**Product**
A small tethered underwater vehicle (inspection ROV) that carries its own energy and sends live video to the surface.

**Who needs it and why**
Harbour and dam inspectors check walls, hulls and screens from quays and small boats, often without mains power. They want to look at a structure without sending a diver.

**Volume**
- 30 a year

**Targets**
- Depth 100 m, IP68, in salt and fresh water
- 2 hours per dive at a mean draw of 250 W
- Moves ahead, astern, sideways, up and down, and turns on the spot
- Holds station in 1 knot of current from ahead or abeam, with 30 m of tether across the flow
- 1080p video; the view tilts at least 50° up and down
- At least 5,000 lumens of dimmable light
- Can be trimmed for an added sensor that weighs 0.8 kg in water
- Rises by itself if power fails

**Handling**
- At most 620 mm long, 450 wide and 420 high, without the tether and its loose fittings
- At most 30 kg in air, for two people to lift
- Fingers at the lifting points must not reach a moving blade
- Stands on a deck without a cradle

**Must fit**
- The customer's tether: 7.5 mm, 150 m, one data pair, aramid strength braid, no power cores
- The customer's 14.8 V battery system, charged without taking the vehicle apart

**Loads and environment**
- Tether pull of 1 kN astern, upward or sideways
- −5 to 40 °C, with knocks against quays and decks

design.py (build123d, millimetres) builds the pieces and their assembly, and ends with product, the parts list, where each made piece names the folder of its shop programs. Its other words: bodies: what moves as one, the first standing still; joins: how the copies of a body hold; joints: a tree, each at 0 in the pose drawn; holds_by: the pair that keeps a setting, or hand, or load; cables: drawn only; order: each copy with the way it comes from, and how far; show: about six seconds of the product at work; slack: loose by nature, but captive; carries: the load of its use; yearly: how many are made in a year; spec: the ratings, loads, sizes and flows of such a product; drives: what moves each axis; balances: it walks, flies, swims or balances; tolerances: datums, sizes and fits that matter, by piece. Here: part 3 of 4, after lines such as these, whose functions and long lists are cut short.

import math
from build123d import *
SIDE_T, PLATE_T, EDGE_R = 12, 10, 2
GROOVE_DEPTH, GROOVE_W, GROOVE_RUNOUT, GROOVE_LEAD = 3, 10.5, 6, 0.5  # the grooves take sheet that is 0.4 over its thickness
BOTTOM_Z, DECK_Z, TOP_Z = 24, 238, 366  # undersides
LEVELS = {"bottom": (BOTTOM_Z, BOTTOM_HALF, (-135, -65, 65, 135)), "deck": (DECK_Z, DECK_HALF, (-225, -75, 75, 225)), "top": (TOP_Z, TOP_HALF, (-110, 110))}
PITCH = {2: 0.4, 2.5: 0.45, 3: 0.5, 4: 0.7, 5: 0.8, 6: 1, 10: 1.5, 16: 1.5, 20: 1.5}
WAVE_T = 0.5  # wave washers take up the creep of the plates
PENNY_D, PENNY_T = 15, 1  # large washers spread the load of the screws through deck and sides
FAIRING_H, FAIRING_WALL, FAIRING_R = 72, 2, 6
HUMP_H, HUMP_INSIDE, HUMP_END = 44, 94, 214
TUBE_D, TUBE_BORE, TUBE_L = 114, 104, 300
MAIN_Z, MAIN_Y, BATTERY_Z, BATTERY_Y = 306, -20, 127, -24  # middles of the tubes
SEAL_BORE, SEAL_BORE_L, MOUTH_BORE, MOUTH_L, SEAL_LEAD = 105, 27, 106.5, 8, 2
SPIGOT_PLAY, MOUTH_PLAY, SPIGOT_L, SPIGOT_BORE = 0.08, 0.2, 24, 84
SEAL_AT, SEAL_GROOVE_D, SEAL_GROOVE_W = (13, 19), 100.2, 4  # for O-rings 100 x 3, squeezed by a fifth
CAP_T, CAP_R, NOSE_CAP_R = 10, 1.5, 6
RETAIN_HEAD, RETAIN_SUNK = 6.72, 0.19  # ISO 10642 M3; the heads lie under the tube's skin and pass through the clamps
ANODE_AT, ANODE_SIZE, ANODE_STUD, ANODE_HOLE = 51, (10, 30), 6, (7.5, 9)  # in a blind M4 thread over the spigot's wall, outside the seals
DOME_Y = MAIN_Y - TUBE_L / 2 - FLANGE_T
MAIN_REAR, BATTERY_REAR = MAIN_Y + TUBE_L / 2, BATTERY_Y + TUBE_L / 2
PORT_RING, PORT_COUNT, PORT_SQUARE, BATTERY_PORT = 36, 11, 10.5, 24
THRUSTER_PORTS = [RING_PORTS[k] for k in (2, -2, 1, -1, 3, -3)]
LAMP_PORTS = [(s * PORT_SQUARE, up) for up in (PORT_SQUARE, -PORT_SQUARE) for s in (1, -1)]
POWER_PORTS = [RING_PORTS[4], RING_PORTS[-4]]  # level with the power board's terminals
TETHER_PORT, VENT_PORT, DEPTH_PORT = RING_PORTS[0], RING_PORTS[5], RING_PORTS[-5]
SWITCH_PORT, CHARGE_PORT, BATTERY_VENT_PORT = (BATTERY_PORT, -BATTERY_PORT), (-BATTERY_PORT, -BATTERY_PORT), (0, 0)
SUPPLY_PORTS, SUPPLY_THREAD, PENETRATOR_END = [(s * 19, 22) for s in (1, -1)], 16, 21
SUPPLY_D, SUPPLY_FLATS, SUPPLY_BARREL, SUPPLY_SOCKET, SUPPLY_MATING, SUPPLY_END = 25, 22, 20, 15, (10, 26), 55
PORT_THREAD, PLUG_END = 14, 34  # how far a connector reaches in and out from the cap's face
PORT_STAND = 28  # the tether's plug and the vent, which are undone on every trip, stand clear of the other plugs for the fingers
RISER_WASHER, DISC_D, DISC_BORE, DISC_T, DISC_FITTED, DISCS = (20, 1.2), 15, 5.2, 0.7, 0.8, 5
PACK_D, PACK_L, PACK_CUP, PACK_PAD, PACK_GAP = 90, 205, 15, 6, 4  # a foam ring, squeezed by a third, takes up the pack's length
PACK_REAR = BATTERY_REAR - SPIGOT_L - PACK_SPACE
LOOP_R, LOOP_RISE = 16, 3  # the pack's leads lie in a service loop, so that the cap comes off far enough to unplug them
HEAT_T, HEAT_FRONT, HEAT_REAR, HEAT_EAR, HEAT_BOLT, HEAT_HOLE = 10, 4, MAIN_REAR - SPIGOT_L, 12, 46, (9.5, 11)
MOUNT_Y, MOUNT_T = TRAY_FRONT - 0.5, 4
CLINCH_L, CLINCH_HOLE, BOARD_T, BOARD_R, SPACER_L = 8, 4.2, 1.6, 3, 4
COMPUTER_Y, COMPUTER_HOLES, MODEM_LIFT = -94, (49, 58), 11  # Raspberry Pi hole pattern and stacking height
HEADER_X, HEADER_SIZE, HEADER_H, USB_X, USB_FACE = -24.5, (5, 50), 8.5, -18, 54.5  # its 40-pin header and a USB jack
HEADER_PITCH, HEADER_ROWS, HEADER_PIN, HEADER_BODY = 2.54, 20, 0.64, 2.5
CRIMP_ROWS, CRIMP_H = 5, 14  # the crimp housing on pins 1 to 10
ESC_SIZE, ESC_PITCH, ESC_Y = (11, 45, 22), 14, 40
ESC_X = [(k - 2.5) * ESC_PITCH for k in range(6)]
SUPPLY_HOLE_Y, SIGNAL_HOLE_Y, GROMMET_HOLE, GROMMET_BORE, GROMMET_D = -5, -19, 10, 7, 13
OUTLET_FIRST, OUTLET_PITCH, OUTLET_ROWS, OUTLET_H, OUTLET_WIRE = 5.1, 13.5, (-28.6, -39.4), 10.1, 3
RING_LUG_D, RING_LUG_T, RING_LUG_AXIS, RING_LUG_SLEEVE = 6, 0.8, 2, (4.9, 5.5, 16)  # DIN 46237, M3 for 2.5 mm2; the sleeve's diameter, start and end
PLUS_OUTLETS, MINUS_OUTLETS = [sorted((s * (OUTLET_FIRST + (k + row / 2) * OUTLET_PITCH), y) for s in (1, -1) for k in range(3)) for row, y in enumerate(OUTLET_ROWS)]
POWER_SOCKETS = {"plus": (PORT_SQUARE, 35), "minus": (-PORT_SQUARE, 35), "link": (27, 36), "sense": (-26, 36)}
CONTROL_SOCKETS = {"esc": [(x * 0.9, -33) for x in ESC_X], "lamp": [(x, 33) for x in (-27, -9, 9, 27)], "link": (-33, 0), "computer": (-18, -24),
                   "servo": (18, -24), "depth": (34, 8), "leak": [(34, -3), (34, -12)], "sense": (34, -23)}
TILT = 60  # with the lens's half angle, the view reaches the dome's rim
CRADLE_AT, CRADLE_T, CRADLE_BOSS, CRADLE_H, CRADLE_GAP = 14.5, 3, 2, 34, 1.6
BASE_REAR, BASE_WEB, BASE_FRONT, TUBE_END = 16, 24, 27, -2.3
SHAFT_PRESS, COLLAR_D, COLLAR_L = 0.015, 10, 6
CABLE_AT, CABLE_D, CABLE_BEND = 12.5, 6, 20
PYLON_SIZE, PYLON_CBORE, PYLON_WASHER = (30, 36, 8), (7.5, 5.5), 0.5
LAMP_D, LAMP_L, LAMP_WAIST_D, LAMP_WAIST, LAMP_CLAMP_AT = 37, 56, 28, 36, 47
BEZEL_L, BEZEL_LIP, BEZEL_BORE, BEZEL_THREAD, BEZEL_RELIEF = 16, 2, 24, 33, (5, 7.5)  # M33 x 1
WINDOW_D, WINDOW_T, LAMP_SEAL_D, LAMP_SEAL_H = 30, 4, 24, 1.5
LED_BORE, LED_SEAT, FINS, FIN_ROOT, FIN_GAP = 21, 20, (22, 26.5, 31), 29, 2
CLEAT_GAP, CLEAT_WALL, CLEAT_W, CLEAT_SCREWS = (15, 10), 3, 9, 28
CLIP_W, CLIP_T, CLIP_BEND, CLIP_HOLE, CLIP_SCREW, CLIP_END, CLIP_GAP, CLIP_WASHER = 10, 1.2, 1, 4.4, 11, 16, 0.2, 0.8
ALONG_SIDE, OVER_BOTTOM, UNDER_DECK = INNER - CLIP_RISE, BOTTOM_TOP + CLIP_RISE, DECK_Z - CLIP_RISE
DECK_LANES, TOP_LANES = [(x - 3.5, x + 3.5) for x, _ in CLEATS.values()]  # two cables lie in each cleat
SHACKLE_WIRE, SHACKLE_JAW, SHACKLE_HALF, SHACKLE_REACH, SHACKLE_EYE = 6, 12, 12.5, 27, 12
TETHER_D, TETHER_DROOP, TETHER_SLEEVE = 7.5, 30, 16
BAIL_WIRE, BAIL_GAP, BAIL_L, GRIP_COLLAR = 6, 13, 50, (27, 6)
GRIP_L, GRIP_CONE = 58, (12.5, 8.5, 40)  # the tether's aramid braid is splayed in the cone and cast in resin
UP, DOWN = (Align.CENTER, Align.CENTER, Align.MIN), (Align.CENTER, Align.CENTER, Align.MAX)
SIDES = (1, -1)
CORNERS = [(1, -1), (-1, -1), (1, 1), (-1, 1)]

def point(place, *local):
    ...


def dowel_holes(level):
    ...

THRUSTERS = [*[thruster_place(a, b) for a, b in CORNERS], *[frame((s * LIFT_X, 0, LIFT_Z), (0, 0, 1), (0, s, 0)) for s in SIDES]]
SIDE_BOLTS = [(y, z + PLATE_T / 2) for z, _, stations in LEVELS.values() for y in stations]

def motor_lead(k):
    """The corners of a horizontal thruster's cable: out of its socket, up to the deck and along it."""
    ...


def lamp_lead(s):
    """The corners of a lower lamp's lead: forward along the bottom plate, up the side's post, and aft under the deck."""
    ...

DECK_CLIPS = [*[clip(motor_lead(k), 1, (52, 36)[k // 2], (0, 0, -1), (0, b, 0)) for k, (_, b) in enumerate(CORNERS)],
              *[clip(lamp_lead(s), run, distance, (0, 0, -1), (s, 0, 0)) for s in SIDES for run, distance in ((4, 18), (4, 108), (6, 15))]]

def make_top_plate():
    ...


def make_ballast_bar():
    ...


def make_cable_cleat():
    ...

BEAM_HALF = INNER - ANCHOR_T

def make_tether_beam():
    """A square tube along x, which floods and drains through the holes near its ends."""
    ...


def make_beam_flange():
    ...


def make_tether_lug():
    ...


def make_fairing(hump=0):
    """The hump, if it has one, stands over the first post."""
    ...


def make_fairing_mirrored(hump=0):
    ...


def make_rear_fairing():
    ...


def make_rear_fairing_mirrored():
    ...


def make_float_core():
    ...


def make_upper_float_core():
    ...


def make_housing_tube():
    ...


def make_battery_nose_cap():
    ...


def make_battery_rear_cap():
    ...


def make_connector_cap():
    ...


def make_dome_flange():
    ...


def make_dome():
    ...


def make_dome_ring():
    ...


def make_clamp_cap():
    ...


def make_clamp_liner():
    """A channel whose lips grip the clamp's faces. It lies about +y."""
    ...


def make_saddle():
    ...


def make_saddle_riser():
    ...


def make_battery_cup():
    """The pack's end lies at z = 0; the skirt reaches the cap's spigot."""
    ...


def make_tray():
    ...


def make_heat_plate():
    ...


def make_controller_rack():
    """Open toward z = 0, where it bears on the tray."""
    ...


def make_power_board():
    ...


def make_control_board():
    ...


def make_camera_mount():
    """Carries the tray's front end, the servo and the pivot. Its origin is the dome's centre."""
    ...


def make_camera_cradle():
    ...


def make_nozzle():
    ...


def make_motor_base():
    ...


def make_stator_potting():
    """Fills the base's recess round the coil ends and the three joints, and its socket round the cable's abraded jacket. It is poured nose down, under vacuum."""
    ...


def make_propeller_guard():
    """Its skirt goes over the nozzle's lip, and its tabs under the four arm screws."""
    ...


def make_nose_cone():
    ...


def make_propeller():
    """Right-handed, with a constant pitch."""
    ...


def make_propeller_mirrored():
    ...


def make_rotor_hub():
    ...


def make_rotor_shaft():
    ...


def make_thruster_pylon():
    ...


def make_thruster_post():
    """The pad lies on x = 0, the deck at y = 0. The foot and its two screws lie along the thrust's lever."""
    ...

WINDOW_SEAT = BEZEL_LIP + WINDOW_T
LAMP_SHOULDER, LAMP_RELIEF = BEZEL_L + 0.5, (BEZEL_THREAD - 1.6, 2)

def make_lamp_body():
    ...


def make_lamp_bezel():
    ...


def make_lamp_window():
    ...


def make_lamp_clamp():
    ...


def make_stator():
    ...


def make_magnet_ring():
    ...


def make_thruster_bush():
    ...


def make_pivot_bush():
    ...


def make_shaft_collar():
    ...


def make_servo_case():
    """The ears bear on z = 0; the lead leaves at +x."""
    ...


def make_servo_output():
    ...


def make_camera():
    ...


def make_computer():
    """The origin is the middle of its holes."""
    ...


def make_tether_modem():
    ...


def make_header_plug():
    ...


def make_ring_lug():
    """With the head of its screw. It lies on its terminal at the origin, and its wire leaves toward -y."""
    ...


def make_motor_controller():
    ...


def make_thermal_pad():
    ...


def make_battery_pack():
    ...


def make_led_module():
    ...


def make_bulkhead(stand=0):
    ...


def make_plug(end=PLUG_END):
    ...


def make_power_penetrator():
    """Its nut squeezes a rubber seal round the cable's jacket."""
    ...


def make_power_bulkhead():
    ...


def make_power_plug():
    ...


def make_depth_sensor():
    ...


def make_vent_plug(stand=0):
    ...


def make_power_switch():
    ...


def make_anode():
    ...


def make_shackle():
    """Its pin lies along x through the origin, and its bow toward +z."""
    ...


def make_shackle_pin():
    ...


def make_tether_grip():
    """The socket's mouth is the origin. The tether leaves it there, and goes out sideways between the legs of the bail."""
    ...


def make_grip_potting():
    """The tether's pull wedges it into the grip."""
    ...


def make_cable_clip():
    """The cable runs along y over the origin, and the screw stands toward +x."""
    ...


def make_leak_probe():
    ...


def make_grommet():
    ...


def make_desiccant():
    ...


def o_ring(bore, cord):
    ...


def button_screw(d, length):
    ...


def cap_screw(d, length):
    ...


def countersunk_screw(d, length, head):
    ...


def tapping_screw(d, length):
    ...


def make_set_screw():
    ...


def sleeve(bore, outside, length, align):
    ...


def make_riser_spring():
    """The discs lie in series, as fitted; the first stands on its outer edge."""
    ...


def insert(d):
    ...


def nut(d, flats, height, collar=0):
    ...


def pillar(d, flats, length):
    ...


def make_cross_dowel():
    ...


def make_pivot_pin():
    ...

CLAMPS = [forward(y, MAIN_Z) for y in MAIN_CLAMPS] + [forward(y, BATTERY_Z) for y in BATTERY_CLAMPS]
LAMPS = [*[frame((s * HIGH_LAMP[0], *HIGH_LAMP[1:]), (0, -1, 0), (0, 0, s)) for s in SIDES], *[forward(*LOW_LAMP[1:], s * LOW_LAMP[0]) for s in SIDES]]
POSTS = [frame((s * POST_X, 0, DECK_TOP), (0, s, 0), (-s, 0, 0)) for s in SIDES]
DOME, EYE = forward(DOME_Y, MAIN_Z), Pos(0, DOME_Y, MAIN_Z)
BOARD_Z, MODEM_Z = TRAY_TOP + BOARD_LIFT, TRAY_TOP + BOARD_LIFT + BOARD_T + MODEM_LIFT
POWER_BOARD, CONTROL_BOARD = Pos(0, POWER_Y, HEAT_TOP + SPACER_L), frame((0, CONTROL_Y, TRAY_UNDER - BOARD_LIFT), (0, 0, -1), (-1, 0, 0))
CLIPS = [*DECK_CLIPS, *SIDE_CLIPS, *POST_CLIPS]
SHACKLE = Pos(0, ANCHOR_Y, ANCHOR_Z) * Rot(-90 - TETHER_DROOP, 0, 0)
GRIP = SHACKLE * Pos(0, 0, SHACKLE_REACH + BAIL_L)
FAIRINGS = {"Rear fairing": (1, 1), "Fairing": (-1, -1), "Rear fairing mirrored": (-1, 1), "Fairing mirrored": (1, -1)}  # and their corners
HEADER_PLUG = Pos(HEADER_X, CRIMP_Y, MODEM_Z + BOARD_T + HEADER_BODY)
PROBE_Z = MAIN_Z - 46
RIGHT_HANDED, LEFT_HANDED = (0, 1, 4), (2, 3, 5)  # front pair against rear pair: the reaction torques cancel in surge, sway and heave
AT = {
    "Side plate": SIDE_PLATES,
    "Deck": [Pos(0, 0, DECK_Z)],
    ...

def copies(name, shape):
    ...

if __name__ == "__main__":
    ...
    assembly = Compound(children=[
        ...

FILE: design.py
        *copies("Top plate", make_top_plate()),  # Top plate
        *copies("Cross dowel", make_cross_dowel()),  # Cross dowel
        *copies("Frame washer", sleeve(5.3, 10, WAVE_T, UP)),  # Frame washer
        *copies("Frame screw", button_screw(5, 30)),  # Frame screw
        *copies("Ballast bar", make_ballast_bar()),  # Ballast bar
        *copies("Ballast washer", sleeve(5.3, 10, WAVE_T, UP)),  # Ballast washer
        *copies("Ballast screw", button_screw(5, 20)),  # Ballast screw
        *copies("Foot washer", sleeve(5.3, PENNY_D, PENNY_T, UP)),  # Foot washer
        *copies("Foot screw", button_screw(5, 20)),  # Foot screw
        *copies("Cable cleat", make_cable_cleat()),  # Cable cleat
        *copies("Cleat screw", tapping_screw(2.9, 9.5)),  # Cleat screw
        *copies("Cable clip", make_cable_clip()),  # Cable clip
        *copies("Clip washer", sleeve(4.3, 9, CLIP_WASHER, UP)),  # Clip washer
        *copies("Clip screw", tapping_screw(3.9, 13)),  # Clip screw
        *copies("Clip bolt", button_screw(4, 25)),  # Clip bolt
        *copies("Clip nut", nut(4, 7, 3.2, 1.8)),  # Clip nut
        *copies("Tether beam", make_tether_beam()),  # Tether beam
        *copies("Beam flange", make_beam_flange()),  # Beam flange
        *copies("Tether lug", make_tether_lug()),  # Tether lug
        *copies("Anchor screw", button_screw(5, 30)),  # Anchor screw
        *copies("Anchor washer", sleeve(5.3, PENNY_D, PENNY_T, UP)),  # Anchor washer
        *copies("Anchor nut", nut(5, 8, 4.7, 1.5)),  # Anchor nut
        *copies("Tether grip", make_tether_grip()),  # Tether grip
        *copies("Grip potting", make_grip_potting()),  # Grip potting
        *copies("Shackle", make_shackle()),  # Shackle
        *copies("Shackle pin", make_shackle_pin()),  # Shackle pin
        *copies("Fairing", make_fairing()),  # Fairing
        *copies("Fairing mirrored", make_fairing_mirrored()),  # Fairing mirrored
        *copies("Rear fairing", make_rear_fairing()),  # Rear fairing
        *copies("Rear fairing mirrored", make_rear_fairing_mirrored()),  # Rear fairing mirrored
        *copies("Float core", make_float_core()),  # Float core
        *copies("Upper float core", make_upper_float_core()),  # Upper float core
        *copies("Fairing insert", insert(5)),  # Fairing insert
        *copies("Housing tube", make_housing_tube()),  # Housing tube
        *copies("Battery tube", make_housing_tube()),  # Battery tube
        *copies("Connector cap", make_connector_cap()),  # Connector cap
        *copies("Dome flange", make_dome_flange()),  # Dome flange
        *copies("Battery rear cap", make_battery_rear_cap()),  # Battery rear cap
        *copies("Battery nose cap", make_battery_nose_cap()),  # Battery nose cap
        *copies("Cap O-ring", o_ring(100, 3)),  # Cap O-ring
        *copies("Cap screw", countersunk_screw(3, 10, RETAIN_HEAD)),  # Cap screw
        *copies("Dome", make_dome()),  # Dome
        *copies("Dome ring", make_dome_ring()),  # Dome ring
        *copies("Dome O-ring", o_ring(89, 2)),  # Dome O-ring
        *copies("Dome screw", cap_screw(3, 12)),  # Dome screw
        *copies("Saddle", make_saddle()),  # Saddle
        *copies("Saddle riser", make_saddle_riser()),  # Saddle riser
        *copies("Riser washer", sleeve(5.3, *RISER_WASHER, UP)),  # Riser washer
        *copies("Riser spring", make_riser_spring()),  # Riser spring
        *copies("Riser screw", cap_screw(5, 60)),  # Riser screw
        *copies("Clamp cap", make_clamp_cap()),  # Clamp cap
        *copies("Clamp liner", make_clamp_liner()),  # Clamp liner
        *copies("Saddle insert", insert(5)),  # Saddle insert
        *copies("Clamp screw", cap_screw(5, 40)),  # Clamp screw
        *copies("Battery pack", make_battery_pack()),  # Battery pack
        *copies("Battery pad", sleeve(PACK_D - 24, PACK_D - 6, PACK_PAD, UP)),  # Battery pad
        *copies("Battery cup", make_battery_cup()),  # Battery cup
        *copies("Bulkhead connector", make_bulkhead()),  # Bulkhead connector
        *copies("Cable plug", make_plug()),  # Cable plug
        *copies("Lamp bulkhead", make_bulkhead()),  # Lamp bulkhead
        *copies("Lamp plug", make_plug()),  # Lamp plug
        *copies("Tether bulkhead", make_bulkhead(PORT_STAND)),  # Tether bulkhead
        *copies("Tether plug", make_plug()),  # Tether plug
        *copies("Charging bulkhead", make_bulkhead()),  # Charging bulkhead
        *copies("Charging cap", make_plug(24)),  # Charging cap
        *copies("Power penetrator", make_power_penetrator()),  # Power penetrator
        *copies("Power bulkhead", make_power_bulkhead()),  # Power bulkhead
        *copies("Power plug", make_power_plug()),  # Power plug
        *copies("Depth sensor", make_depth_sensor()),  # Depth sensor
        *copies("Vent plug", make_vent_plug(PORT_STAND)),  # Vent plug
        *copies("Relief valve", make_vent_plug()),  # Relief valve
        *copies("Power switch", make_power_switch()),  # Power switch
        *copies("Anode", make_anode()),  # Anode
        *copies("Tray", make_tray()),  # Tray
        *copies("Grommet", make_grommet()),  # Grommet
        *copies("Heat plate", make_heat_plate()),  # Heat plate
        *copies("Heat plate screw", cap_screw(4, 20)),  # Heat plate screw
        *copies("Plate screw", button_screw(3, 8)),  # Plate screw
        *copies("Rack screw", cap_screw(3, 20)),  # Rack screw
        *copies("Tray screw", tapping_screw(2.9, 9.5)),  # Tray screw
        *copies("Board standoff", sleeve(3, CLINCH_HOLE, CLINCH_L, UP)),  # Board standoff
        *copies("Board screw", button_screw(3, 8)),  # Board screw
        *copies("Board spacer", sleeve(3.2, 6, SPACER_L, UP)),  # Board spacer
        *copies("Spacer screw", cap_screw(3, 12)),  # Spacer screw
        *copies("Power board", make_power_board()),  # Power board
        *copies("Ring lug", make_ring_lug()),  # Ring lug
        *copies("Control board", make_control_board()),  # Control board
        *copies("Thermal pad", make_thermal_pad()),  # Thermal pad
        *copies("Motor controller", make_motor_controller()),  # Motor controller
        *copies("Controller rack", make_controller_rack()),  # Controller rack
        *copies("Computer standoff", sleeve(2.5, CLINCH_HOLE, CLINCH_L, UP)),  # Computer standoff
        *copies("Computer", make_computer()),  # Computer
        *copies("Modem pillar", pillar(2.5, 5, MODEM_LIFT)),  # Modem pillar
        *copies("Tether modem", make_tether_modem()),  # Tether modem
        *copies("Modem screw", button_screw(2.5, 6)),  # Modem screw
        *copies("Header plug", make_header_plug()),  # Header plug
        *copies("Leak probe", make_leak_probe()),  # Leak probe
        *copies("Desiccant", make_desiccant()),  # Desiccant
        *copies("Camera mount", make_camera_mount()),  # Camera mount
        *copies("Camera cradle", make_camera_cradle()),  # Camera cradle
        *copies("Tilt servo case", make_servo_case()),  # Tilt servo case
        *copies("Tilt servo output", make_servo_output()),  # Tilt servo output
        *copies("Servo screw", tapping_screw(2, 8)),  # Servo screw
        *copies("Horn screw", tapping_screw(2.2, 6.5)),  # Horn screw
        *copies("Pivot bush", make_pivot_bush()),  # Pivot bush
        *copies("Pivot pin", make_pivot_pin()),  # Pivot pin
        *copies("Camera", make_camera()),  # Camera
        *copies("Camera screw", tapping_screw(2.2, 6.5)),  # Camera screw
        *copies("Nozzle", make_nozzle()),  # Nozzle
        *copies("Motor base", make_motor_base()),  # Motor base
        *copies("Nose cone", make_nose_cone()),  # Nose cone
        *copies("Motor stator", make_stator()),  # Motor stator
        *copies("Stator potting", make_stator_potting()),  # Stator potting
        *copies("Motor rotor", make_magnet_ring()),  # Motor rotor
        *copies("Rotor hub", make_rotor_hub()),  # Rotor hub
        *copies("Rotor shaft", make_rotor_shaft()),  # Rotor shaft
        *copies("Propeller", make_propeller()),  # Propeller
        *copies("Propeller mirrored", make_propeller_mirrored()),  # Propeller mirrored
        *copies("Propeller screw", button_screw(3, 8)),  # Propeller screw
        *copies("Thruster bush", make_thruster_bush()),  # Thruster bush
        *copies("Shaft collar", make_shaft_collar()),  # Shaft collar
        *copies("Set screw", make_set_screw()),  # Set screw
        *copies("Nose screw", tapping_screw(2.9, 9.5)),  # Nose screw
        *copies("Propeller guard", make_propeller_guard()),  # Propeller guard
        *copies("Guard screw", tapping_screw(2.9, 13)),  # Guard screw
        *copies("Pad insert", insert(3)),  # Pad insert
        *copies("Thruster pylon", make_thruster_pylon()),  # Thruster pylon
        *copies("Pylon washer", sleeve(3.2, 7, PYLON_WASHER, UP)),  # Pylon washer
        *copies("Pylon screw", cap_screw(3, 30)),  # Pylon screw
        *copies("Thruster post", make_thruster_post()),  # Thruster post
        *copies("Post screw", cap_screw(3, 16)),  # Post screw
        *copies("Post insert", insert(5)),  # Post insert
        *copies("Lamp body", make_lamp_body()),  # Lamp body
        *copies("Lamp bezel", make_lamp_bezel()),  # Lamp bezel
        *copies("Lamp window", make_lamp_window()),  # Lamp window
        *copies("Lamp O-ring", o_ring(24, 2)),  # Lamp O-ring
        *copies("LED module", make_led_module()),  # LED module
        *copies("Lamp clamp", make_lamp_clamp()),  # Lamp clamp
        *copies("Lamp screw", cap_screw(4, 45)),  # Lamp screw
        *copies("Lamp insert", insert(4)),  # Lamp insert
    ])


# ---- Cables

def lead(d, corners, finish="black rubber", bodies=()):
    """A cable along straight runs, bent at a little over three diameters at each corner. bodies: those of its first points, if not the frame."""
    corners, radius = [Vector(c) for c in corners], 3.15 * d
    way = [(b - a).normalized() for a, b in zip(corners, corners[1:])]
    stations = [(corners[0], way[0])]
    for corner, before, after in zip(corners[1:], way, way[1:]):
        reach = radius * math.tan(math.radians(before.get_angle(after)) / 2)
        stations += [(corner - before * reach, before), (corner + after * reach, after)]
    stations.append((corners[-1], way[-1]))
    bodies = [*bodies, *["frame"] * len(stations)]
    return {"d": d, "finish": finish, "through": [[body, xyz(p), xyz(w)] for body, (p, w) in zip(bodies, stations)]}


def cores(d, corners, pitch, *colours):
    """Single cores that run side by side, a pitch apart along x."""
    shifts = [Vector(pitch * (k - (len(colours) - 1) / 2), 0, 0) for k in range(len(colours))]
    return [lead(d, [Vector(c) + shift for c in corners], f"{colour} plastic") for shift, colour in zip(shifts, colours)]


def xyz(vector):
    return [round(v, 3) + 0.0 for v in vector]


def direction(place, local=(0, 0, 1)):
    return point(place, *local) - place.position


def into_plug(port, y):
    """The last run of a cable outside: along the housing into its plug."""
    return [(port[0], y, MAIN_Z + port[1]), (port[0], MAIN_REAR + CAP_T + PLUG_END, MAIN_Z + port[1])]


def inside(*corners):
    """Points in the upper housing, by their height over its axis."""
    return [(x, y, MAIN_Z + up) for x, y, up in corners]


def socket(board, at, *heights):
    return [point(board, *at, BOARD_T + h) for h in heights]


RUN = CLEAT_GAP[1] - CABLE_D / 2  # how far the cables lie from a plate
PINS_Y = MAIN_REAR + CAP_T - PORT_THREAD
ESC_FRONT, ESC_REAR = ESC_Y - ESC_SIZE[1] / 2, ESC_Y + ESC_SIZE[1] / 2
HIGH_LANE, LOW_LANE = 40, -33  # leads run over the power board and under the controllers


def control(at, *heights):
    return socket(CONTROL_BOARD, at, *heights)

def down_through(x, top, bottom):
    """Through a grommet in the tray."""
    return inside((x, SIGNAL_HOLE_Y, top), (x, SIGNAL_HOLE_Y, bottom))


def from_pins(port, y):
    return inside((port[0], PINS_Y, port[1]), (port[0], y, port[1]))


def thruster_cables():
    cables = []
    for k, (at, port) in enumerate(zip(THRUSTERS, THRUSTER_PORTS)):
        s, start = SIDES[k % 2], point(at, 0, CABLE_AT, BASE_WEB)
        low, high, deck_x, top_x = DECK_Z - RUN, TOP_Z - RUN, s * DECK_LANES[0], s * TOP_LANES[1]
        if k < 2:
            run = [*motor_lead(k), (deck_x, -110, low), (deck_x, 140, low), (port[0], 184, low), *into_plug(port, 198)]
        elif k < 4:
            run = [*motor_lead(k), *into_plug(port, motor_lead(k)[-1].Y)]
        else:
            run = [(start.X, start.Y, high), (top_x, 40, high), (top_x, 196, high), *into_plug(port, 196)]
        cables.append(lead(CABLE_D, [start, *run]))
        x = ESC_X[(4, 1, 3, 2, 5, 0)[k]]
        rise = [(x, 78, -15), (port[0], 90, -9), (port[0], 106, -5), (port[0], 119, port[1])] if k > 3 else [(x, 72, -15), (port[0], 102, port[1])]
        cables.append(lead(4, inside((x, ESC_REAR, -15), *rise, (port[0], PINS_Y, port[1])), "blue plastic"))
    for x, plus, minus, signal in zip(ESC_X, PLUS_OUTLETS, MINUS_OUTLETS, reversed(CONTROL_SOCKETS["esc"])):
        for (u, v), side, finish in ((plus, -1, "red plastic"), (minus, 1, "black plastic")):
            crimp = point(POWER_BOARD, u, v - RING_LUG_SLEEVE[1] - 1, BOARD_T + OUTLET_H + RING_LUG_AXIS)
            lane, up = x + side * math.copysign(OUTLET_WIRE / 2 + 0.1, x), crimp.Z - MAIN_Z
            cables.append(lead(OUTLET_WIRE, [crimp, *inside((u, SUPPLY_HOLE_Y, up), (lane, SUPPLY_HOLE_Y, 4), (lane, SUPPLY_HOLE_Y, -15), (lane, ESC_FRONT, -15))], finish))
        cables.append(lead(1.5, [*inside((x, ESC_FRONT, -20), (x, -8, -20), (x / 2, -80, -26)), *control(signal, 17.4, 6)], "white plastic"))
    return cables


def lamp_cables():
    cables = []
    for k, (at, port) in enumerate(zip(LAMPS, LAMP_PORTS)):
        s, tail = SIDES[k % 2], [point(at, 0, 0, -LAMP_L - PLUG_END - more) for more in (0, 20)]
        if k < 2:
            x, z = s * TOP_LANES[0], TOP_Z - RUN
            run = [(x, tail[1].Y + 8, z), (x, 150, z), (s * 55, 220, z), *into_plug(port, 220)]
            way = [*inside((s * 5, 110, HIGH_LANE), (s * 15, 80, HIGH_LANE)), *down_through(s * (ESC_PITCH + 1), HIGH_LANE, -25), *control(CONTROL_SOCKETS["lamp"][(0, 3)[k]], 16.4, 7)]
        else:
            *fore, straight, corner = lamp_lead(s)
            cleats = [(corner.X, y, DECK_Z - RUN) for y in (-105, 125)]
            run = [(s * 138, fore[0].Y, OVER_BOTTOM + 8), *fore, *cleats, straight, corner, (port[0], corner.Y, corner.Z), *into_plug(port, corner.Y)]
            way = [*inside((s * 3, 88, LOW_LANE), (s * 3, 20, LOW_LANE)), *control(CONTROL_SOCKETS["lamp"][k - 1], 24.4, 7)]
        cables.append(lead(CABLE_D, tail + run))
        cables += cores(1.5, [point(at, 0, 0, PORT_THREAD - LAMP_L), point(at, 0, 0, -LED_SEAT)], 3, "red", "black")
        cables.append(lead(2.5, [*from_pins(port, 114), *way], "yellow plastic"))
    return cables


def service_loop(d, port, finish, aside=0):
    """From the pack, in three quarters of a spiral round the housing's axis, to a port of the rear cap. aside: how far outside the port's middle it runs."""
    end, pins, bend = math.atan2(port[1], port[0]), BATTERY_REAR + CAP_T - PORT_THREAD, 16
    stations = []
    for k in range(1, 6):
        turn, radius, y = end - (6 - k) * math.pi / 4, LOOP_R + k * LOOP_RISE + aside, PACK_REAR + bend + (pins - PACK_REAR - 2 * bend) * k / 6
        outward, along = Vector(math.cos(turn), 0, math.sin(turn)), Vector(-math.sin(turn), 0, math.cos(turn))
        stations.append((Vector(0, y, BATTERY_Z) + outward * radius, (along * radius * math.pi / 4 + outward * LOOP_RISE).normalized()))
    start = stations[0][0] - stations[0][1] * bend
    pin = Vector(port[0] + aside * math.cos(end), pins, BATTERY_Z + port[1] + aside * math.sin(end))
    route = [(Vector(start.X, PACK_REAR, start.Z), Vector(0, 1, 0)), *stations, (pin, Vector(0, 1, 0))]
    return {"d": d, "finish": finish, "through": [["frame", xyz(p), xyz(w)] for p, w in route]}


def supply_cables():
    cables, plugs = [], BATTERY_REAR + CAP_T + SUPPLY_END
    for (x, up), port, pole, finish in zip(SUPPLY_PORTS, POWER_PORTS, ("plus", "minus"), ("red plastic", "black plastic")):
        z, lug = BATTERY_Z + up, point(POWER_BOARD, *POWER_SOCKETS[pole], BOARD_T + 7.5)
        cables.append(service_loop(5, (x, up), finish))
        cables.append(lead(CABLE_D, [(x, plugs, z), (x, 213, z), *inside((port[0], 213, port[1]), (port[0], PINS_Y - 7, port[1])), lug]))
    return [*cables, *[service_loop(1.5, SWITCH_PORT, "yellow plastic", 1.2 * s) for s in SIDES], service_loop(3.5, CHARGE_PORT, "grey plastic")]


def signal_cables():
    ports_y, modem_y, probe = COMPUTER_Y + USB_FACE, COMPUTER_Y + 32.5, PROBE_Z - MAIN_Z
    header, jack = point(HEADER_PLUG, -HEADER_PITCH / 2, HEADER_PITCH / 2, CRIMP_H - MAIN_Z), MODEM_Z + BOARD_T + 7 - MAIN_Z
    return [
        lead(3.5, [*socket(POWER_BOARD, POWER_SOCKETS["link"], 7, 21.4), *down_through(2 * ESC_PITCH, HIGH_LANE - 1, LOW_LANE), *control(CONTROL_SOCKETS["link"], 24.4, 7)], "red plastic"),
        lead(2, [*socket(POWER_BOARD, POWER_SOCKETS["sense"], 6, 21.4), *down_through(-2 * ESC_PITCH, HIGH_LANE - 1, LOW_LANE - 2), *control(CONTROL_SOCKETS["sense"], 26.4, 6)], "green plastic"),
        # Supply and UART of the computer: pins 4, 6, 8 and 10, in the outer row of its header, on top of the modem
        lead(2, [*control(CONTROL_SOCKETS["computer"], 7, 21.4), *down_through(1.3, -30, header.Z + 6.5), *inside((1.3, header.Y, header.Z + 6.5), (header.X, header.Y, header.Z + 6.5), header)], "grey plastic"),
        lead(3, inside((16, ports_y, 15), (16, -27, 15), (16, -27, 35), (16, -42, 35), (13, -54, jack), (13, modem_y, jack)), "blue plastic"),
        lead(2, [*from_pins(TETHER_PORT, 60), *down_through(-1.2, -PORT_RING, jack), *inside((-1.2, modem_y, jack))], "grey plastic"),
        lead(1.8, [*from_pins(DEPTH_PORT, 114), *inside((-11, 100, HIGH_LANE + 3), (-11, 80, HIGH_LANE + 3)), *down_through(1.4 - ESC_PITCH, HIGH_LANE, -30), *control(CONTROL_SOCKETS["depth"], 21.4, 6)], "green plastic"),
        lead(1.2, [*inside((-4, HEAT_REAR - 3, probe), (-4, 20, probe), (-18, -58, -34)), *control(CONTROL_SOCKETS["leak"][0], 23.4, 6)], "white plastic"),
        lead(1.2, [*inside((-4, MOUNT_Y + 3, probe), (-4, -110, probe), (-24, -76, -32)), *control(CONTROL_SOCKETS["leak"][1], 23.4, 6)], "white plastic"),
        *cores(1.1, [*inside((-10, DOME_Y - 6.1, 0), (-10, DOME_Y - 10.5, 0), (-10, DOME_Y - 10.5, -8), (-10, DOME_Y + 15, -8), (-12, MOUNT_Y - 6, -30), (-12, -110, -30)),
                     *control(CONTROL_SOCKETS["servo"], 21.4, 6)], 2, "orange", "red", "brown"),
        # The camera's lead swings out in a loop, for slack over the whole tilt, and passes over the modem to a USB jack
        lead(2, inside((-6, DOME_Y - CRADLE_AT - 3.3, 11), (-6, DOME_Y - 9, 11), (-6, DOME_Y + 6, 30), (24, DOME_Y + 20, 22), (-6, MOUNT_Y - 8, 26), (-6, MOUNT_Y + 2, 26),
                       (USB_X, -122, 31), (USB_X, -29, 31), (USB_X, -29, 12.5), (USB_X, ports_y, 12.5)), bodies=["camera"] * 3),
    ]


def tether():
    """A slack tail, long enough for every way that the grip can point, runs from the plug to the grip."""
    plug, bend, floor = MAIN_REAR + CAP_T + PORT_STAND + PLUG_END, 4 * TETHER_D, TETHER_SLEEVE / 2
    tail = [("frame", (0, plug, MAIN_Z + TETHER_PORT[1]), (0, 1, 0)), ("frame", (22, 275, 262), (0.5, 1, -0.5)), ("frame", point(GRIP, 2 * bend, 0, -bend) + Vector(0, 0, bend), (0, 0, -1))]
    held = [("grip", point(GRIP, bend, 0, -bend), (-1, 0, 0)), *[("grip", point(GRIP, 0, 0, z), direction(GRIP)) for z in (0, GRIP_L)]]
    lying = [((0, 452, 52), (0, 1, -1)), ((45, 505, floor), (1, 0.15, 0)), ((92, 575, floor), (-0.25, 1, 0)), ((35, 780, floor), (-0.25, 1, 0)),
             ((115, 835, floor), (1, -0.7, 0)), ((215, 752, floor), (1, -0.6, 0)), ((320, 712, floor), (1, -0.1, 0))]
    in_sleeve = [held[-1], *[("frame", *station) for station in lying]]
    route = [*tail, *held[:-1], *in_sleeve, ("frame", (430, 785, TETHER_D / 2 + 0.5), (1, 1, 0))]
    return [{"d": d, "finish": finish, "through": [[body, xyz(p), xyz(w)] for body, p, w in points]} for d, finish, points in ((TETHER_D, "yellow plastic", route), (TETHER_SLEEVE, "black rubber", in_sleeve))]


# ---- Order of assembly

def names(name, *numbers):
    """The copies of a piece, counted from 0; all of them if no numbers are given."""
    return [f"{name}-{k + 1}" for k in numbers or range(len(AT[name]))]


def share(k, count):
    """The numbers of the copies in the k-th set of so many."""
    return range(k * count, (k + 1) * count)


def put(name, *numbers, way=(0, 0, 1), travel=40):
    """Steps that bring copies in from the given way in their own coordinates, one step for each direction."""
    steps = {}
    for k in numbers or range(len(AT[name])):
        steps.setdefault(tuple(xyz(direction(AT[name][k], way))), []).extend(names(name, k))
    return [{"put": some, "from": list(whence), "travel": travel} for whence, some in steps.items()]


def first(name, k=0):
    return [{"put": names(name, k)}]


def poured(name, k=0):
    return {"put": names(name, k), "in_place": "poured"}


def built(group, steps, whence=None, travel=80):
    """A group that is built aside and then brought in."""
    step = {"put": [f"@{group}"], **({"from": xyz(whence), "travel": travel} if whence else {})}
    return [{"group": group, "steps": steps}, step]


BACK = (0, 0, -1)


def propeller_of(k):
    return ("Propeller", RIGHT_HANDED.index(k)) if k in RIGHT_HANDED else ("Propeller mirrored", LEFT_HANDED.index(k))


def thruster_steps(k):
    astern = direction(THRUSTERS[k], BACK)
    rotor = [*first("Rotor hub", k), *put("Rotor shaft", k, way=BACK, travel=55), *put("Motor rotor", k, travel=50)]
    nozzle = [*first("Nozzle", k), *put("Pad insert", *share(k, 4), travel=10)]
    guard = [*put("Propeller guard", k, travel=50), *put("Guard screw", *share(k, 4), travel=15)]
    return [*first("Motor base", k), *put("Motor stator", k, way=BACK), poured("Stator potting", k), *put("Thruster bush", *share(k, 2), travel=10), *built(f"rotor {k + 1}", rotor, astern, 60),
            *put("Shaft collar", k, travel=10), *put("Set screw", k, travel=6), *put(*propeller_of(k), way=BACK), *put("Propeller screw", *share(k, 2), travel=12),
            *put("Nose cone", k), *put("Nose screw", *share(k, 2)), *built(f"nozzle {k + 1}", nozzle, astern), *guard]


def connector_steps(kind, *numbers):
    return [*put(f"{kind} bulkhead", *numbers, travel=30), *put(f"{kind} plug", *numbers, travel=20)]


def lamp_steps(k):
    lamp = [*first("Lamp body", k), *connector_steps("Lamp", len(LAMP_PORTS) + k), *put("LED module", k), *put("Lamp O-ring", k, travel=10), *put("Lamp window", k, travel=10), *put("Lamp bezel", k, travel=20),
            *put("Lamp clamp", k, way=BACK, travel=60)]
    return [*put("Lamp insert", *share(k, 2), travel=12), *built(f"lamp {k + 1}", lamp, direction(LAMPS[k], (0, 1, 0))), *put("Lamp screw", *share(k, 2), travel=50)]


def cap_steps(k, name):
    return [*first(name), *[step for n in share(k, 2) for step in put("Cap O-ring", n, way=BACK, travel=30)]]


def electronics_steps():
    tray = [*first("Tray"), *put("Grommet", travel=10), *put("Board standoff", way=BACK, travel=12), *put("Computer standoff", way=BACK, travel=12), *put("Heat plate"), *put("Plate screw", travel=10),
            *put("Thermal pad", way=BACK), *put("Motor controller", way=BACK), *put("Controller rack", way=BACK), *put("Rack screw", travel=25), *put("Board spacer", travel=10), *put("Power board"),
            *put("Spacer screw", travel=15), *put("Ring lug", travel=15), *put("Control board"), *put("Board screw", travel=10), *put("Computer"), *put("Modem pillar", travel=20), *put("Tether modem"), *put("Modem screw", travel=10),
            *put("Header plug", travel=10), *put("Desiccant")]
    cradle = [*first("Camera cradle"), *put("Camera"), *put("Camera screw", travel=25)]
    camera = [*first("Camera mount"), *put("Leak probe", 1, travel=20), *put("Pivot bush", travel=10), {"put": ["Tilt servo case-1", "Tilt servo output-1"], "from": [1, 0, 0], "travel": 60},
              *put("Servo screw", travel=20), *built("cradle", cradle, (0, -1, 0), 40), *put("Pivot pin", way=BACK, travel=12), *put("Horn screw", travel=10)]
    flange = [*cap_steps(1, "Dome flange"), *put("Dome O-ring", travel=10), *put("Dome", travel=20), *put("Dome ring", travel=60), *put("Dome screw", travel=20)]
    ports = [*put("Depth sensor"), *put("Vent plug"), *put("Power penetrator", travel=30), *connector_steps("Lamp", *range(4)), *put("Bulkhead connector", travel=30), *put("Cable plug", travel=20), *connector_steps("Tether")]
    return [*cap_steps(0, "Connector cap"), *ports, *put("Anode", 0, travel=10), *put("Leak probe", 0, travel=20), *built("tray", tray, (0, -1, 0), 40), *put("Heat plate screw", travel=25),
            *built("camera", camera, (0, -1, 0), 40), *put("Tray screw", travel=15),
            *put("Housing tube", travel=TUBE_L + 60), *built("dome", flange, (0, -1, 0)), *put("Cap screw", *range(6), travel=15)]


def battery_steps():
    """The pack is plugged to the rear cap before the tube slides over it."""
    pack = [*first("Battery pack"), *put("Battery pad", travel=10), *put("Battery cup")]
    return [*cap_steps(2, "Battery rear cap"), *put("Anode", 1, travel=10), *put("Charging bulkhead", travel=30), *put("Charging cap", travel=20), *put("Power switch"), *put("Relief valve"), *connector_steps("Power"),
            *built("pack", pack, (0, -1, 0), 40), *put("Battery tube", travel=TUBE_L + 20), *built("nose cap", cap_steps(3, "Battery nose cap"), (0, -1, 0), 40), *put("Cap screw", *range(6, 12), travel=15)]


def lined(name, n, liner):
    return [*first(name, n), *put("Clamp liner", liner, way=(0, -1, 0), travel=60)]


def saddle_steps(k):
    return [step for n in share(k, 2) for step in built(f"saddle {n + 1}", [*lined("Saddle", n, 2 * n), *put("Saddle insert", *share(n, 4), travel=15)], (0, 0, 1))]


def housing_steps(k, group, steps):
    """A housing is laid in its saddles and clamped."""
    caps = [step for n in share(k, 2) for step in built(f"clamp cap {n + 1}", lined("Clamp cap", n, 2 * n + 1), (0, 0, 1), 70)]
    return [*built(group, steps, (0, 0, 1), 120), *caps, *put("Clamp screw", *share(k, 4), travel=45)]


def dowels(level):
    return [k for k, name in enumerate(name for name in LEVELS for _ in dowel_holes(name)) if name == level]


def dowel_steps(level):
    """Each is pushed in flush, and turned until a pin through the edge hole finds its thread."""
    return put("Cross dowel", *dowels(level), travel=15)


def frame_steps(side, *levels):
    numbers = [side * len(SIDE_BOLTS) + k for k, (_, z) in enumerate(SIDE_BOLTS) if z - PLATE_T / 2 in [LEVELS[level][0] for level in levels]]
    return [*put("Frame washer", *numbers, travel=10), *put("Frame screw", *numbers)]


def cleat_steps(*numbers):
    return [*put("Cable cleat", *numbers, travel=20), *put("Cleat screw", *[n for k in numbers for n in share(k, 2)], travel=15)]


def clip_steps(numbers, fastener, fasteners):
    """Each clip is folded round its lead, and the lead is drawn straight before the clip is tightened."""
    return [*put("Cable clip", *numbers, travel=10), *put("Clip washer", *numbers, travel=10), *put(fastener, *fasteners, travel=14)]


def side_clip_steps():
    screwed, bolted, outside = range(len(DECK_CLIPS), len(AT["Clip screw"])), range(len(AT["Clip screw"]), len(CLIPS)), range(len(CLIPS), len(AT["Clip washer"]))
    return [*clip_steps(screwed, "Clip screw", screwed), *put("Clip washer", *outside, travel=10), *put("Clip bolt", travel=30), *clip_steps(bolted, "Clip nut", ())]


def deck_clip_steps():
    """A front thruster's grille reaches under the first clip of each lower lamp's lead, so that clip's washer and screw come in from the bow, and then rise."""
    clips, over = range(len(DECK_CLIPS)), (len(CORNERS), (len(CORNERS) + len(DECK_CLIPS)) // 2)
    steps = put("Cable clip", *clips, travel=10)
    for name, travel in (("Clip washer", 10), ("Clip screw", 14)):
        steps += [*put(name, *[k for k in clips if k not in over], travel=travel), {"put": names(name, *over), "path": [[0, 0, -20], [0, -80, 0]]}]
    return steps


def beam_steps():
    return [*first("Tether beam"), *put("Tether lug", travel=BEAM_HALF + 20), *put("Beam flange", travel=10)]


def anchor_steps(side):
    return [*put("Anchor washer", *share(side, 2), travel=10), *put("Anchor screw", *share(side, 2)), *put("Anchor nut", *share(side, 2), travel=10)]


def grip_steps():
    """One eye of the shackle passes through the bail; then the shackle is pinned to the lug."""
    linked = {"put": names("Shackle"), "path": [xyz(direction(GRIP, move)) for move in ((0, 0, BAIL_L - SHACKLE_WIRE - 2), (3 * SHACKLE_HALF, 0, 0))]}
    return [*built("grip", [*first("Tether grip"), poured("Grip potting"), linked], direction(GRIP), 40), *put("Shackle pin", travel=30)]


def deck_steps():
    steps = [*first("Deck"), *dowel_steps("deck"), *cleat_steps(*range(4))]
    for k in range(4):
        steps += [*put("Thruster pylon", k, way=BACK), *built(f"thruster {k + 1}", thruster_steps(k), (0, 0, -1)), *put("Pylon washer", *share(k, 4), travel=10), *put("Pylon screw", *share(k, 4))]
    for k in range(2):
        post = [*first("Thruster post", k), *put("Post insert", *share(k, 2), travel=15)]
        lift = [*thruster_steps(4 + k), *built(f"post {k + 1}", post, direction(POSTS[k], (1, 0, 0)), 20), *put("Post screw", *share(k, 4), travel=20)]
        steps += built(f"thruster {5 + k}", lift, (0, 0, 1))
    for k, fairing in enumerate(FAIRINGS):
        way = (0, 0, 1 if k > 1 else -1)
        upper = [] if k % 2 else put("Upper float core", k // 2, way=way, travel=FAIRING_H + HUMP_H)
        shell = [*first(fairing), *put("Fairing insert", *share(k, 2), travel=15), *upper, *put("Float core", k, way=way, travel=FAIRING_H)]
        steps += built(f"float {k + 1}", shell, (0, 0, 1))
    return [*steps, *saddle_steps(0), *put("Foot washer", travel=10), *put("Foot screw", travel=25), *deck_clip_steps(), *housing_steps(0, "electronics housing", electronics_steps())]


def housed(group, steps, lift):
    """A level plate comes from above or below, and then slides into its groove."""
    return [{"group": group, "steps": steps}, {"put": [f"@{group}"], "path": [[-GROOVE_DEPTH - 2, 0, 0], [0, 0, lift]]}]


def order():
    bottom = [*first("Bottom plate"), *dowel_steps("bottom"), *put("Ballast bar"), *put("Ballast washer", travel=10), *put("Ballast screw", travel=25),
              *put("Saddle riser", way=(0, 1, 0)), *saddle_steps(1), *put("Riser washer", travel=10), *put("Riser spring", travel=10), *put("Riser screw", travel=65),
              *housing_steps(1, "battery housing", battery_steps()), *lamp_steps(2), *lamp_steps(3)]
    top = [*first("Top plate"), *dowel_steps("top"), *cleat_steps(*range(4, 8))]
    side = lambda k: [*first("Side plate", k), *lamp_steps(k)]
    across = (-1, 0, 0)
    return [*built("near side", side(0)), *built("deck", deck_steps(), across), *frame_steps(0, "deck"), *housed("bottom", bottom, -220), *frame_steps(0, "bottom"),
            *housed("top", top, 60), *frame_steps(0, "top"), *built("beam", beam_steps(), (0, 1, 0)), *anchor_steps(0),
            *built("far side", side(1), across), *frame_steps(1, *LEVELS), *anchor_steps(1), *side_clip_steps(), *grip_steps()]


# ---- The product

HDPE, ACETAL, ALUMINIUM, A4 = "HDPE", "acetal (POM)", "aluminium 6061-T6", "stainless steel 316"
ORANGE, RED, BLACK, ANODISED = "#f08a0a plastic", "#c81e28 paint", "black plastic", "#2e3133 anodised aluminium"
MADE = {
    "Side plate": (HDPE, ORANGE), "Deck": (HDPE, ORANGE), "Bottom plate": (HDPE, ORANGE), "Top plate": (HDPE, "#dc3c22 plastic"), "Saddle riser": (HDPE, ORANGE),
    **dict.fromkeys(FAIRINGS, ("PA12", RED)),
    **dict.fromkeys(["Float core", "Upper float core"], ("foam", "#d8cfa8 plastic")),
    # The flooded rotors reach no anode, so hub, shaft, collar and screws are all of one steel
    **dict.fromkeys(["Ballast bar", "Tether beam", "Beam flange", "Tether lug", "Rotor hub", "Rotor shaft"], (A4, "stainless steel")),
    "Lamp window": ("acrylic", "clear"), "Tray": ("aluminium 5052-H32", "aluminium"), "Heat plate": (ALUMINIUM, "aluminium"),
    "Power board": ("FR4", "green"), "Control board": ("FR4", "green"),
    "Housing tube": (ALUMINIUM, "anodised aluminium"),
    **dict.fromkeys(["Connector cap", "Dome flange", "Dome ring", "Battery rear cap", "Battery nose cap", "Lamp body", "Lamp bezel"], (ALUMINIUM, ANODISED)),
    **dict.fromkeys(["Saddle", "Clamp cap", "Thruster pylon", "Thruster post", "Lamp clamp"], (ACETAL, BLACK)),
    **dict.fromkeys(["Nozzle", "Motor base", "Nose cone", "Propeller", "Propeller mirrored", "Cable cleat", "Battery cup", "Propeller guard", "Controller rack", "Camera mount", "Camera cradle"], ("PA12", BLACK)),
}
# Screws in metal threads take a medium thread lock, but for the dome screws: it would craze the acrylic
STAINLESS = {
    "Frame screw": "ISO7380 M5x30", "Foot screw": "ISO7380 M5x20", "Anchor screw": "ISO7380 M5x30", "Ballast screw": "ISO7380 M5x20",
    "Frame washer": "DIN137 M5", "Ballast washer": "DIN137 M5", "Clamp screw": "ISO4762 M5x40", "Riser screw": "ISO4762 M5x60", "Lamp screw": "ISO4762 M4x45",
    "Pylon screw": "ISO4762 M3x30", "Post screw": "ISO4762 M3x16", "Dome screw": "ISO4762 M3x12", "Cap screw": "ISO10642 M3x10",
    "Heat plate screw": "ISO4762 M4x20", "Plate screw": "ISO7380 M3x8", "Rack screw": "ISO4762 M3x20", "Spacer screw": "ISO4762 M3x12", "Guard screw": "TAPPING 2.9x13",
    "Propeller screw": "ISO7380 M3x8", "Board screw": "ISO7380 M3x8", "Modem screw": "ISO7380 M2.5x6", "Set screw": "ISO4026 M3x3", "Pivot pin": "ISO2338 3x8",
    "Anchor nut": "ISO7040 M5", "Pylon washer": "ISO7089 M3", "Board standoff": "STANDOFF M3x8", "Computer standoff": "STANDOFF M2.5x8",
    "Clip washer": "ISO7089 M4", "Clip screw": "TAPPING 3.9x13", "Clip bolt": "ISO7380 M4x25", "Clip nut": "ISO10511 M4",
    "Pad insert": "INSERT M3x5", "Lamp insert": "INSERT M4x8",
    **dict.fromkeys(["Saddle insert", "Fairing insert", "Post insert"], "INSERT M5x10"),
    **dict.fromkeys(["Cleat screw", "Tray screw", "Nose screw"], "TAPPING 2.9x9.5"),
    **dict.fromkeys(["Horn screw", "Camera screw"], "TAPPING 2.2x6.5"), "Servo screw": "TAPPING 2x8",
}


def thread(male, d, start, end, pitch=None):
    """A thread along z between two heights, or between two points."""
    ends = [xyz(p) if isinstance(p, (tuple, Vector)) else [0, 0, p] for p in (start, end)]
    return {"male": male, "d": d, "pitch": pitch or PITCH[d], "from": ends[0], "to": ends[1]}


def unit(name, material, finish, grams, *threads):
    return {"bought": name, "material": material, "finish": finish, "grams": grams, **({"threads": list(threads)} if threads else {})}


STUD, STEEL = thread(True, 10, 0, -PORT_THREAD), "stainless steel"
SOCKET, SLEEVE = thread(True, 12, 7, 15, 1), thread(False, 12, 8, 15, 1)


def bulkhead(poles, grams=7, socket_thread=SOCKET):
    """Aluminium like the caps and the lamps, so that the two make no galvanic pair."""
    return unit(f"subsea bulkhead connector M10, hard-anodised aluminium, {poles}, with O-ring, 300 m", "anodised aluminium", "black paint", grams, STUD, socket_thread)


def plug(poles):
    return unit(f"subsea cable plug, {poles}, moulded on, with hexagon locking sleeve M12 x 1, 300 m", "polyurethane", BLACK, 6, SLEEVE)


# Each circuit has its own pattern of poles, so no plug enters another circuit's socket
MOTOR_POLES, LAMP_POLES, TETHER_POLES, CHARGE_POLES = "3 poles of 2.4 mm, 35 A, keyed", "2 poles, 5 A, keyed", "6 poles, 2 A, keyed", "4 poles, 15 A, keyed"
POWER_POLES = "1 pole of 6 mm, 100 A, keyed by polarity"
SERVO_NAME = "hobby servo micro 13 g, metal gears, 0.18 N m, with potentiometer and horn"
MOTOR_NAME = "frameless brushless outrunner motor 28 x 14, sensorless, epoxy-coated for flooded use, 14.8 V 24 A, 0.35 N m"
UNITS = {
    "Motor stator": unit(MOTOR_NAME, "epoxy-coated laminations and copper", "#2f6b3c paint", 52),
    "Motor rotor": unit(MOTOR_NAME, "epoxy-coated steel ring with neodymium magnets", "dark grey paint", 35),
    "Thruster bush": unit("flanged plain bush 5 x 7 x 5, flange 11, plastic, for use under water", "PTFE-filled PPS", "dark grey plastic", 0.22),
    "Pivot bush": unit("flanged plain bush 3 x 4.5 x 5, flange 7.5, plastic", "PTFE-filled PPS", "dark grey plastic", 0.1),
    "Shaft collar": unit("shaft collar DIN705 A5, stainless A4", A4, STEEL, 2.6, thread(False, 3, (COLLAR_D / 2, 0, COLLAR_L / 2), (2.5, 0, COLLAR_L / 2))),
    "Cross dowel": unit("cross dowel barrel nut M5, 10 x 10, slotted, stainless A4", A4, STEEL, 4.9, thread(False, 5, (-5, 0, -5), (5, 0, -5))),
    **dict.fromkeys(["Foot washer", "Anchor washer"], unit("large washer ISO7093 M5, 15 x 1, stainless A4", A4, STEEL, 1.2)),
    "Board spacer": unit("spacer sleeve 6 x 3.2 x 4, aluminium", "aluminium", "aluminium", 0.2),
    "Riser washer": unit("penny washer M5, 20 x 1.2, stainless A4", A4, STEEL, 2.8),
    "Riser spring": unit("five disc springs 15 x 5.2 x 0.7 in series, stainless A4, free height 5.5, 500 N at 4.0", A4, STEEL, 4.3),
    "Cable clip": {**unit("nylon P-clip 6 mm, 10 wide, M4, black", "pa6", BLACK, 0.65), "flexible": True},
    "Header plug": unit("crimp housing 2 x 5, 2.54 mm pitch, with four 3 A contacts, keyed by a blanked way at pin 7", "pa6", BLACK, 0.9),
    "Ring lug": unit("insulated ring terminal DIN46237 M3 for 2.5 mm2, tinned copper, 32 A, with its M3 x 6 screw", "copper", "blue plastic", 1.2),
    "Dome": unit("optical dome port 94 x 5 with rim 100 x 6, moulded and annealed acrylic, 300 m", "acrylic", "clear", 81),
    "Stator potting": unit("epoxy potting resin for use under water, poured", "epoxy", BLACK, 6),
    "Grip potting": unit("epoxy socketing resin, poured", "epoxy", BLACK, 2),
    "Modem pillar": unit("hexagon spacer M2.5 x 11 with 6 mm stud, brass", "brass", "brass", 2, thread(True, 2.5, 0, -6), thread(False, 2.5, MODEM_LIFT, MODEM_LIFT - 6)),
    "Tilt servo case": unit(SERVO_NAME, "pa6, glass-filled", BLACK, 12.7),
    "Tilt servo output": unit(SERVO_NAME, "pom", "white plastic", 1.1),
    "Camera": unit("USB board camera 1080p, low light, M12 lens, 5 V 0.2 A", "FR4", BLACK, 14),
    "Computer": unit("single-board computer 85 x 56 with heat sink, 5 V 4 W", "FR4", "green plastic", 50),
    "Tether modem": unit("two-wire Ethernet modem module 65 x 56, with pass-through stacking header, 5 V 2 W", "FR4", "blue plastic", 38),
    "Motor controller": unit("brushless motor controller ESC, reversible, sensorless, potted in an aluminium case, 7 to 26 V, 35 A", "FR4", "blue plastic", 24),
    "Battery pack": unit("lithium-ion battery pack 14.8 V 36 Ah, with protection and balancing board, thermistor, 80 A fuse, switch input and 15 A charging input", "lithium-ion cells in shrink sleeve", "blue plastic", 2400),
    "LED module": unit("LED lamp module 15 W 1500 lm on aluminium board, with dimmable driver, thermal cut-back and lens, 10 to 18 V", "aluminium", "white plastic", 7),
    "Bulkhead connector": bulkhead(MOTOR_POLES), "Cable plug": plug(MOTOR_POLES),
    "Lamp bulkhead": bulkhead(LAMP_POLES), "Lamp plug": plug(LAMP_POLES),
    "Power penetrator": unit("subsea cable penetrator M10, hard-anodised aluminium, compression gland for a 6 mm cable, with O-ring, 300 m", "anodised aluminium", "black paint", 9, STUD),
    "Power bulkhead": unit(f"subsea bulkhead connector M16 x 1.5, hard-anodised aluminium, shrouded socket, {POWER_POLES}, with O-ring, 300 m", "anodised aluminium", "black paint", 34,
                           thread(True, SUPPLY_THREAD, 0, -PORT_THREAD), thread(True, SUPPLY_BARREL, *SUPPLY_MATING)),
    "Power plug": unit(f"subsea cable plug, {POWER_POLES}, moulded on, with fluted locking sleeve M20 x 1.5, 300 m", "polyurethane", BLACK, 26,
                       thread(False, SUPPLY_BARREL, SUPPLY_MATING[0] + 3, SUPPLY_MATING[1])),
    "Tether bulkhead": bulkhead(f"long body, {TETHER_POLES}", 13, thread(True, 12, 7 + PORT_STAND, 15 + PORT_STAND, 1)), "Tether plug": plug(TETHER_POLES),
    "Charging bulkhead": bulkhead(CHARGE_POLES),
    "Charging cap": unit("subsea pressure cap with hexagon locking sleeve M12 x 1, 300 m", "polyurethane", BLACK, 4, SLEEVE),
    "Depth sensor": unit("depth and temperature sensor 30 bar, I2C, 3.3 V, M10 bulkhead with O-ring", "anodised aluminium", "red paint", 8, STUD),
    "Vent plug": unit("vent and vacuum test plug M10, long body, with O-rings", "anodised aluminium", "black paint", 15, STUD),
    "Relief valve": unit("pressure relief valve 0.7 bar and vacuum test plug M10 with O-rings", "anodised aluminium", "black paint", 11, STUD),
    "Power switch": unit("subsea rotary switch M10 with O-rings, 24 V 5 A", "anodised aluminium", "red paint", 14, STUD),
    "Anode": unit("zinc pencil anode 10 x 30 on an M4 stud", "zinc", "zinc", 17, thread(True, 4, 0, -ANODE_STUD)),
    "Tether grip": unit("tether termination socket with bail, stainless A4, with potting cone and bend guard, 1 kN", A4, "black paint", 103),
    "Shackle": unit("D shackle 6 mm, forged, stainless A4, 3 kN working load", A4, STEEL, 22, thread(False, SHACKLE_WIRE, (-SHACKLE_JAW / 2, 0, 0), (-SHACKLE_HALF, 0, 0))),
    "Shackle pin": unit("screw pin M6 of a 6 mm D shackle, stainless A4, seized with wire", A4, STEEL, 8, thread(True, SHACKLE_WIRE, 1 - SHACKLE_HALF - SHACKLE_JAW / 2, -2 * SHACKLE_HALF)),
    "Battery pad": unit("self-adhesive foam ring 84 x 66 x 6", "foam", "black rubber", 1.5),
    "Thermal pad": unit("thermal gap pad 80 x 44 x 2, soft, 3 W/mK", "silicone", "grey rubber", 18),
    "Grommet": unit("rubber grommet for a 10 mm hole, 10 x 7, 2 mm panel", "rubber", "black rubber", 0.5),
    "Clamp liner": unit("pipe clamp liner, rubber channel for a 16 mm band, 1.5 thick, 112 long", "rubber EPDM", "black rubber", 5),
    "Leak probe": unit("leak sensor probe, self-adhesive", "FR4", "white plastic", 0.5),
    "Desiccant": unit("silica gel sachet 2 g, self-adhesive", "paper", "white plastic", 2),
}
SEALS = {"Cap O-ring": "ORING 100x3", "Dome O-ring": "ORING 89x2", "Lamp O-ring": "ORING 24x2"}
THREADS = {
    "Lamp body": [thread(True, BEZEL_THREAD, -WINDOW_SEAT - LAMP_SEAL_H, LAMP_RELIEF[1] - LAMP_SHOULDER, 1)],
    "Lamp bezel": [thread(False, BEZEL_THREAD, -BEZEL_L, -BEZEL_RELIEF[1], 1)],
}
PIECES = {
    **{name: {"folder": name.lower().replace(" ", "_"), "material": material, "finish": finish, **({"threads": THREADS[name]} if name in THREADS else {})} for name, (material, finish) in MADE.items()},
    "Battery tube": {"folder": "housing_tube", "material": ALUMINIUM, "finish": ANODISED},
    **{name: {"bought": size, "material": A4, "finish": STEEL} for name, size in STAINLESS.items()},
    **{name: {"bought": size, "material": "rubber NBR", "finish": "black rubber"} for name, size in SEALS.items()},
    **UNITS,
}


def pairs(kind, name, hosts):
    """Joins each copy of a piece to its host; the hosts take equal shares, in order."""
    some = names(name)
    return [[copy, hosts[k * len(hosts) // len(some)], kind] for k, copy in enumerate(some)]


AXES = ["front near propeller", "front far propeller", "rear near propeller", "rear far propeller", "vertical near propeller", "vertical far propeller"]


def thrust(*signs, turns=4):
    """Turns that drive each thruster toward its nose (1) or its tail (-1)."""
    return {axis: 360 * turns * sign * (1 if k in RIGHT_HANDED else -1) for k, (axis, sign) in enumerate(zip(AXES, signs))}


def band(d, z, size, ra):
    return {"at": [d / 2, 0, z], "size": size, "ra": ra}


SPIGOT_BANDS = [band(SEAL_BORE - SPIGOT_PLAY, -sum(SEAL_AT) / 2, "h7", 1.6), band(MOUTH_BORE - MOUTH_PLAY, -1, "h9", 3.2), *[band(SEAL_GROOVE_D, -z, "h9", 0.8) for z in SEAL_AT]]

product = {
    "name": "Inspection class underwater ROV",
    "yearly": 30,
    "pieces": PIECES,
    "bodies": {
        "frame": [],
        **{axis: [*[f"{name}-{k + 1}" for name in ("Motor rotor", "Rotor hub", "Rotor shaft", "Shaft collar", "Set screw")], *names(*propeller_of(k)), *names("Propeller screw", *share(k, 2))] for k, axis in enumerate(AXES)},
        "camera": ["Camera cradle-1", "Camera-1", "Tilt servo output-1", "Pivot pin-1", *names("Camera screw"), *names("Horn screw")],
        "shackle": ["Shackle-1", "Shackle pin-1"],
        "grip": ["Tether grip-1", "Grip potting-1"],
    },
    "joins": [
        *pairs("glue", "Motor stator", names("Motor base")), *pairs("glue", "Motor rotor", names("Rotor hub")), *pairs("press", "Rotor shaft", names("Rotor hub")),
        *pairs("press", "Thruster bush", names("Motor base")), *pairs("glue", "Stator potting", names("Motor base")), ["Grip potting-1", "Tether grip-1", "glue"],
        *[[dowel, f"{plate}-1", "press"] for level, plate in zip(LEVELS, ("Bottom plate", "Deck", "Top plate")) for dowel in names("Cross dowel", *dowels(level))],
        *pairs("press", "Pad insert", names("Nozzle")), *pairs("press", "Post insert", names("Thruster post")),
        *pairs("press", "Saddle insert", names("Saddle")), *pairs("press", "Fairing insert", [f"{name}-1" for name in FAIRINGS]),
        *pairs("press", "Lamp insert", [*names("Side plate"), "Bottom plate-1", "Bottom plate-1"]),
        *pairs("press", "Board standoff", ["Tray-1"]), *pairs("press", "Computer standoff", ["Tray-1"]), *pairs("snap", "Grommet", ["Tray-1"]),
        # The beam is TIG welded in a jig, with fillets all round the tube
        *pairs("weld", "Beam flange", ["Tether beam-1"]), ["Tether lug-1", "Tether beam-1", "weld"],
        ["Header plug-1", "Tether modem-1", "press"], ["Pivot bush-1", "Camera mount-1", "glue"], ["Pivot pin-1", "Camera cradle-1", "glue"],
        *pairs("clamp", "Lamp clamp", names("Lamp body")), *pairs("clamp", "Clamp liner", [f"{name}-{k + 1}" for k in range(len(CLAMPS)) for name in ("Saddle", "Clamp cap")]),
        *pairs("clamp", "Clamp liner", ["Housing tube-1", "Battery tube-1"]),
        *pairs("glue", "LED module", names("Lamp body")), *pairs("glue", "Leak probe", ["Connector cap-1", "Camera mount-1"]), ["Desiccant-1", "Heat plate-1", "glue"], ["Battery pad-1", "Battery pack-1", "glue"],
    ],
    "joints": [
        *[{"name": axis, "type": "hinge", "on": "frame", "moves": axis, "at": xyz(at.position), "axis": xyz(direction(at))} for axis, at in zip(AXES, THRUSTERS)],
        {"name": "camera tilt", "type": "hinge", "on": "frame", "moves": "camera", "at": xyz(EYE.position), "axis": [1, 0, 0], "range": [-TILT, TILT]},
        {"name": "shackle", "type": "hinge", "on": "frame", "moves": "shackle", "at": xyz(SHACKLE.position), "axis": [1, 0, 0], "slack": True, "holds_by": "load"},
        {"name": "grip", "type": "ball", "on": "shackle", "moves": "grip", "at": xyz(point(SHACKLE, 0, 0, SHACKLE_REACH)), "axis": xyz(direction(GRIP)), "slack": True, "holds_by": "load"},
    ],
    "drives": [
        *[{"joint": axis, "by": [f"Motor stator-{k + 1}", f"Motor rotor-{k + 1}"], "rated": 0.35, "peak": 0.43, "speed": 3500 * 6} for k, axis in enumerate(AXES)],
        {"joint": "camera tilt", "by": ["Tilt servo case-1", "Tilt servo output-1"], "rated": 0.06, "peak": 0.18, "speed": 60},
    ],
    "balances": True,  # it swims
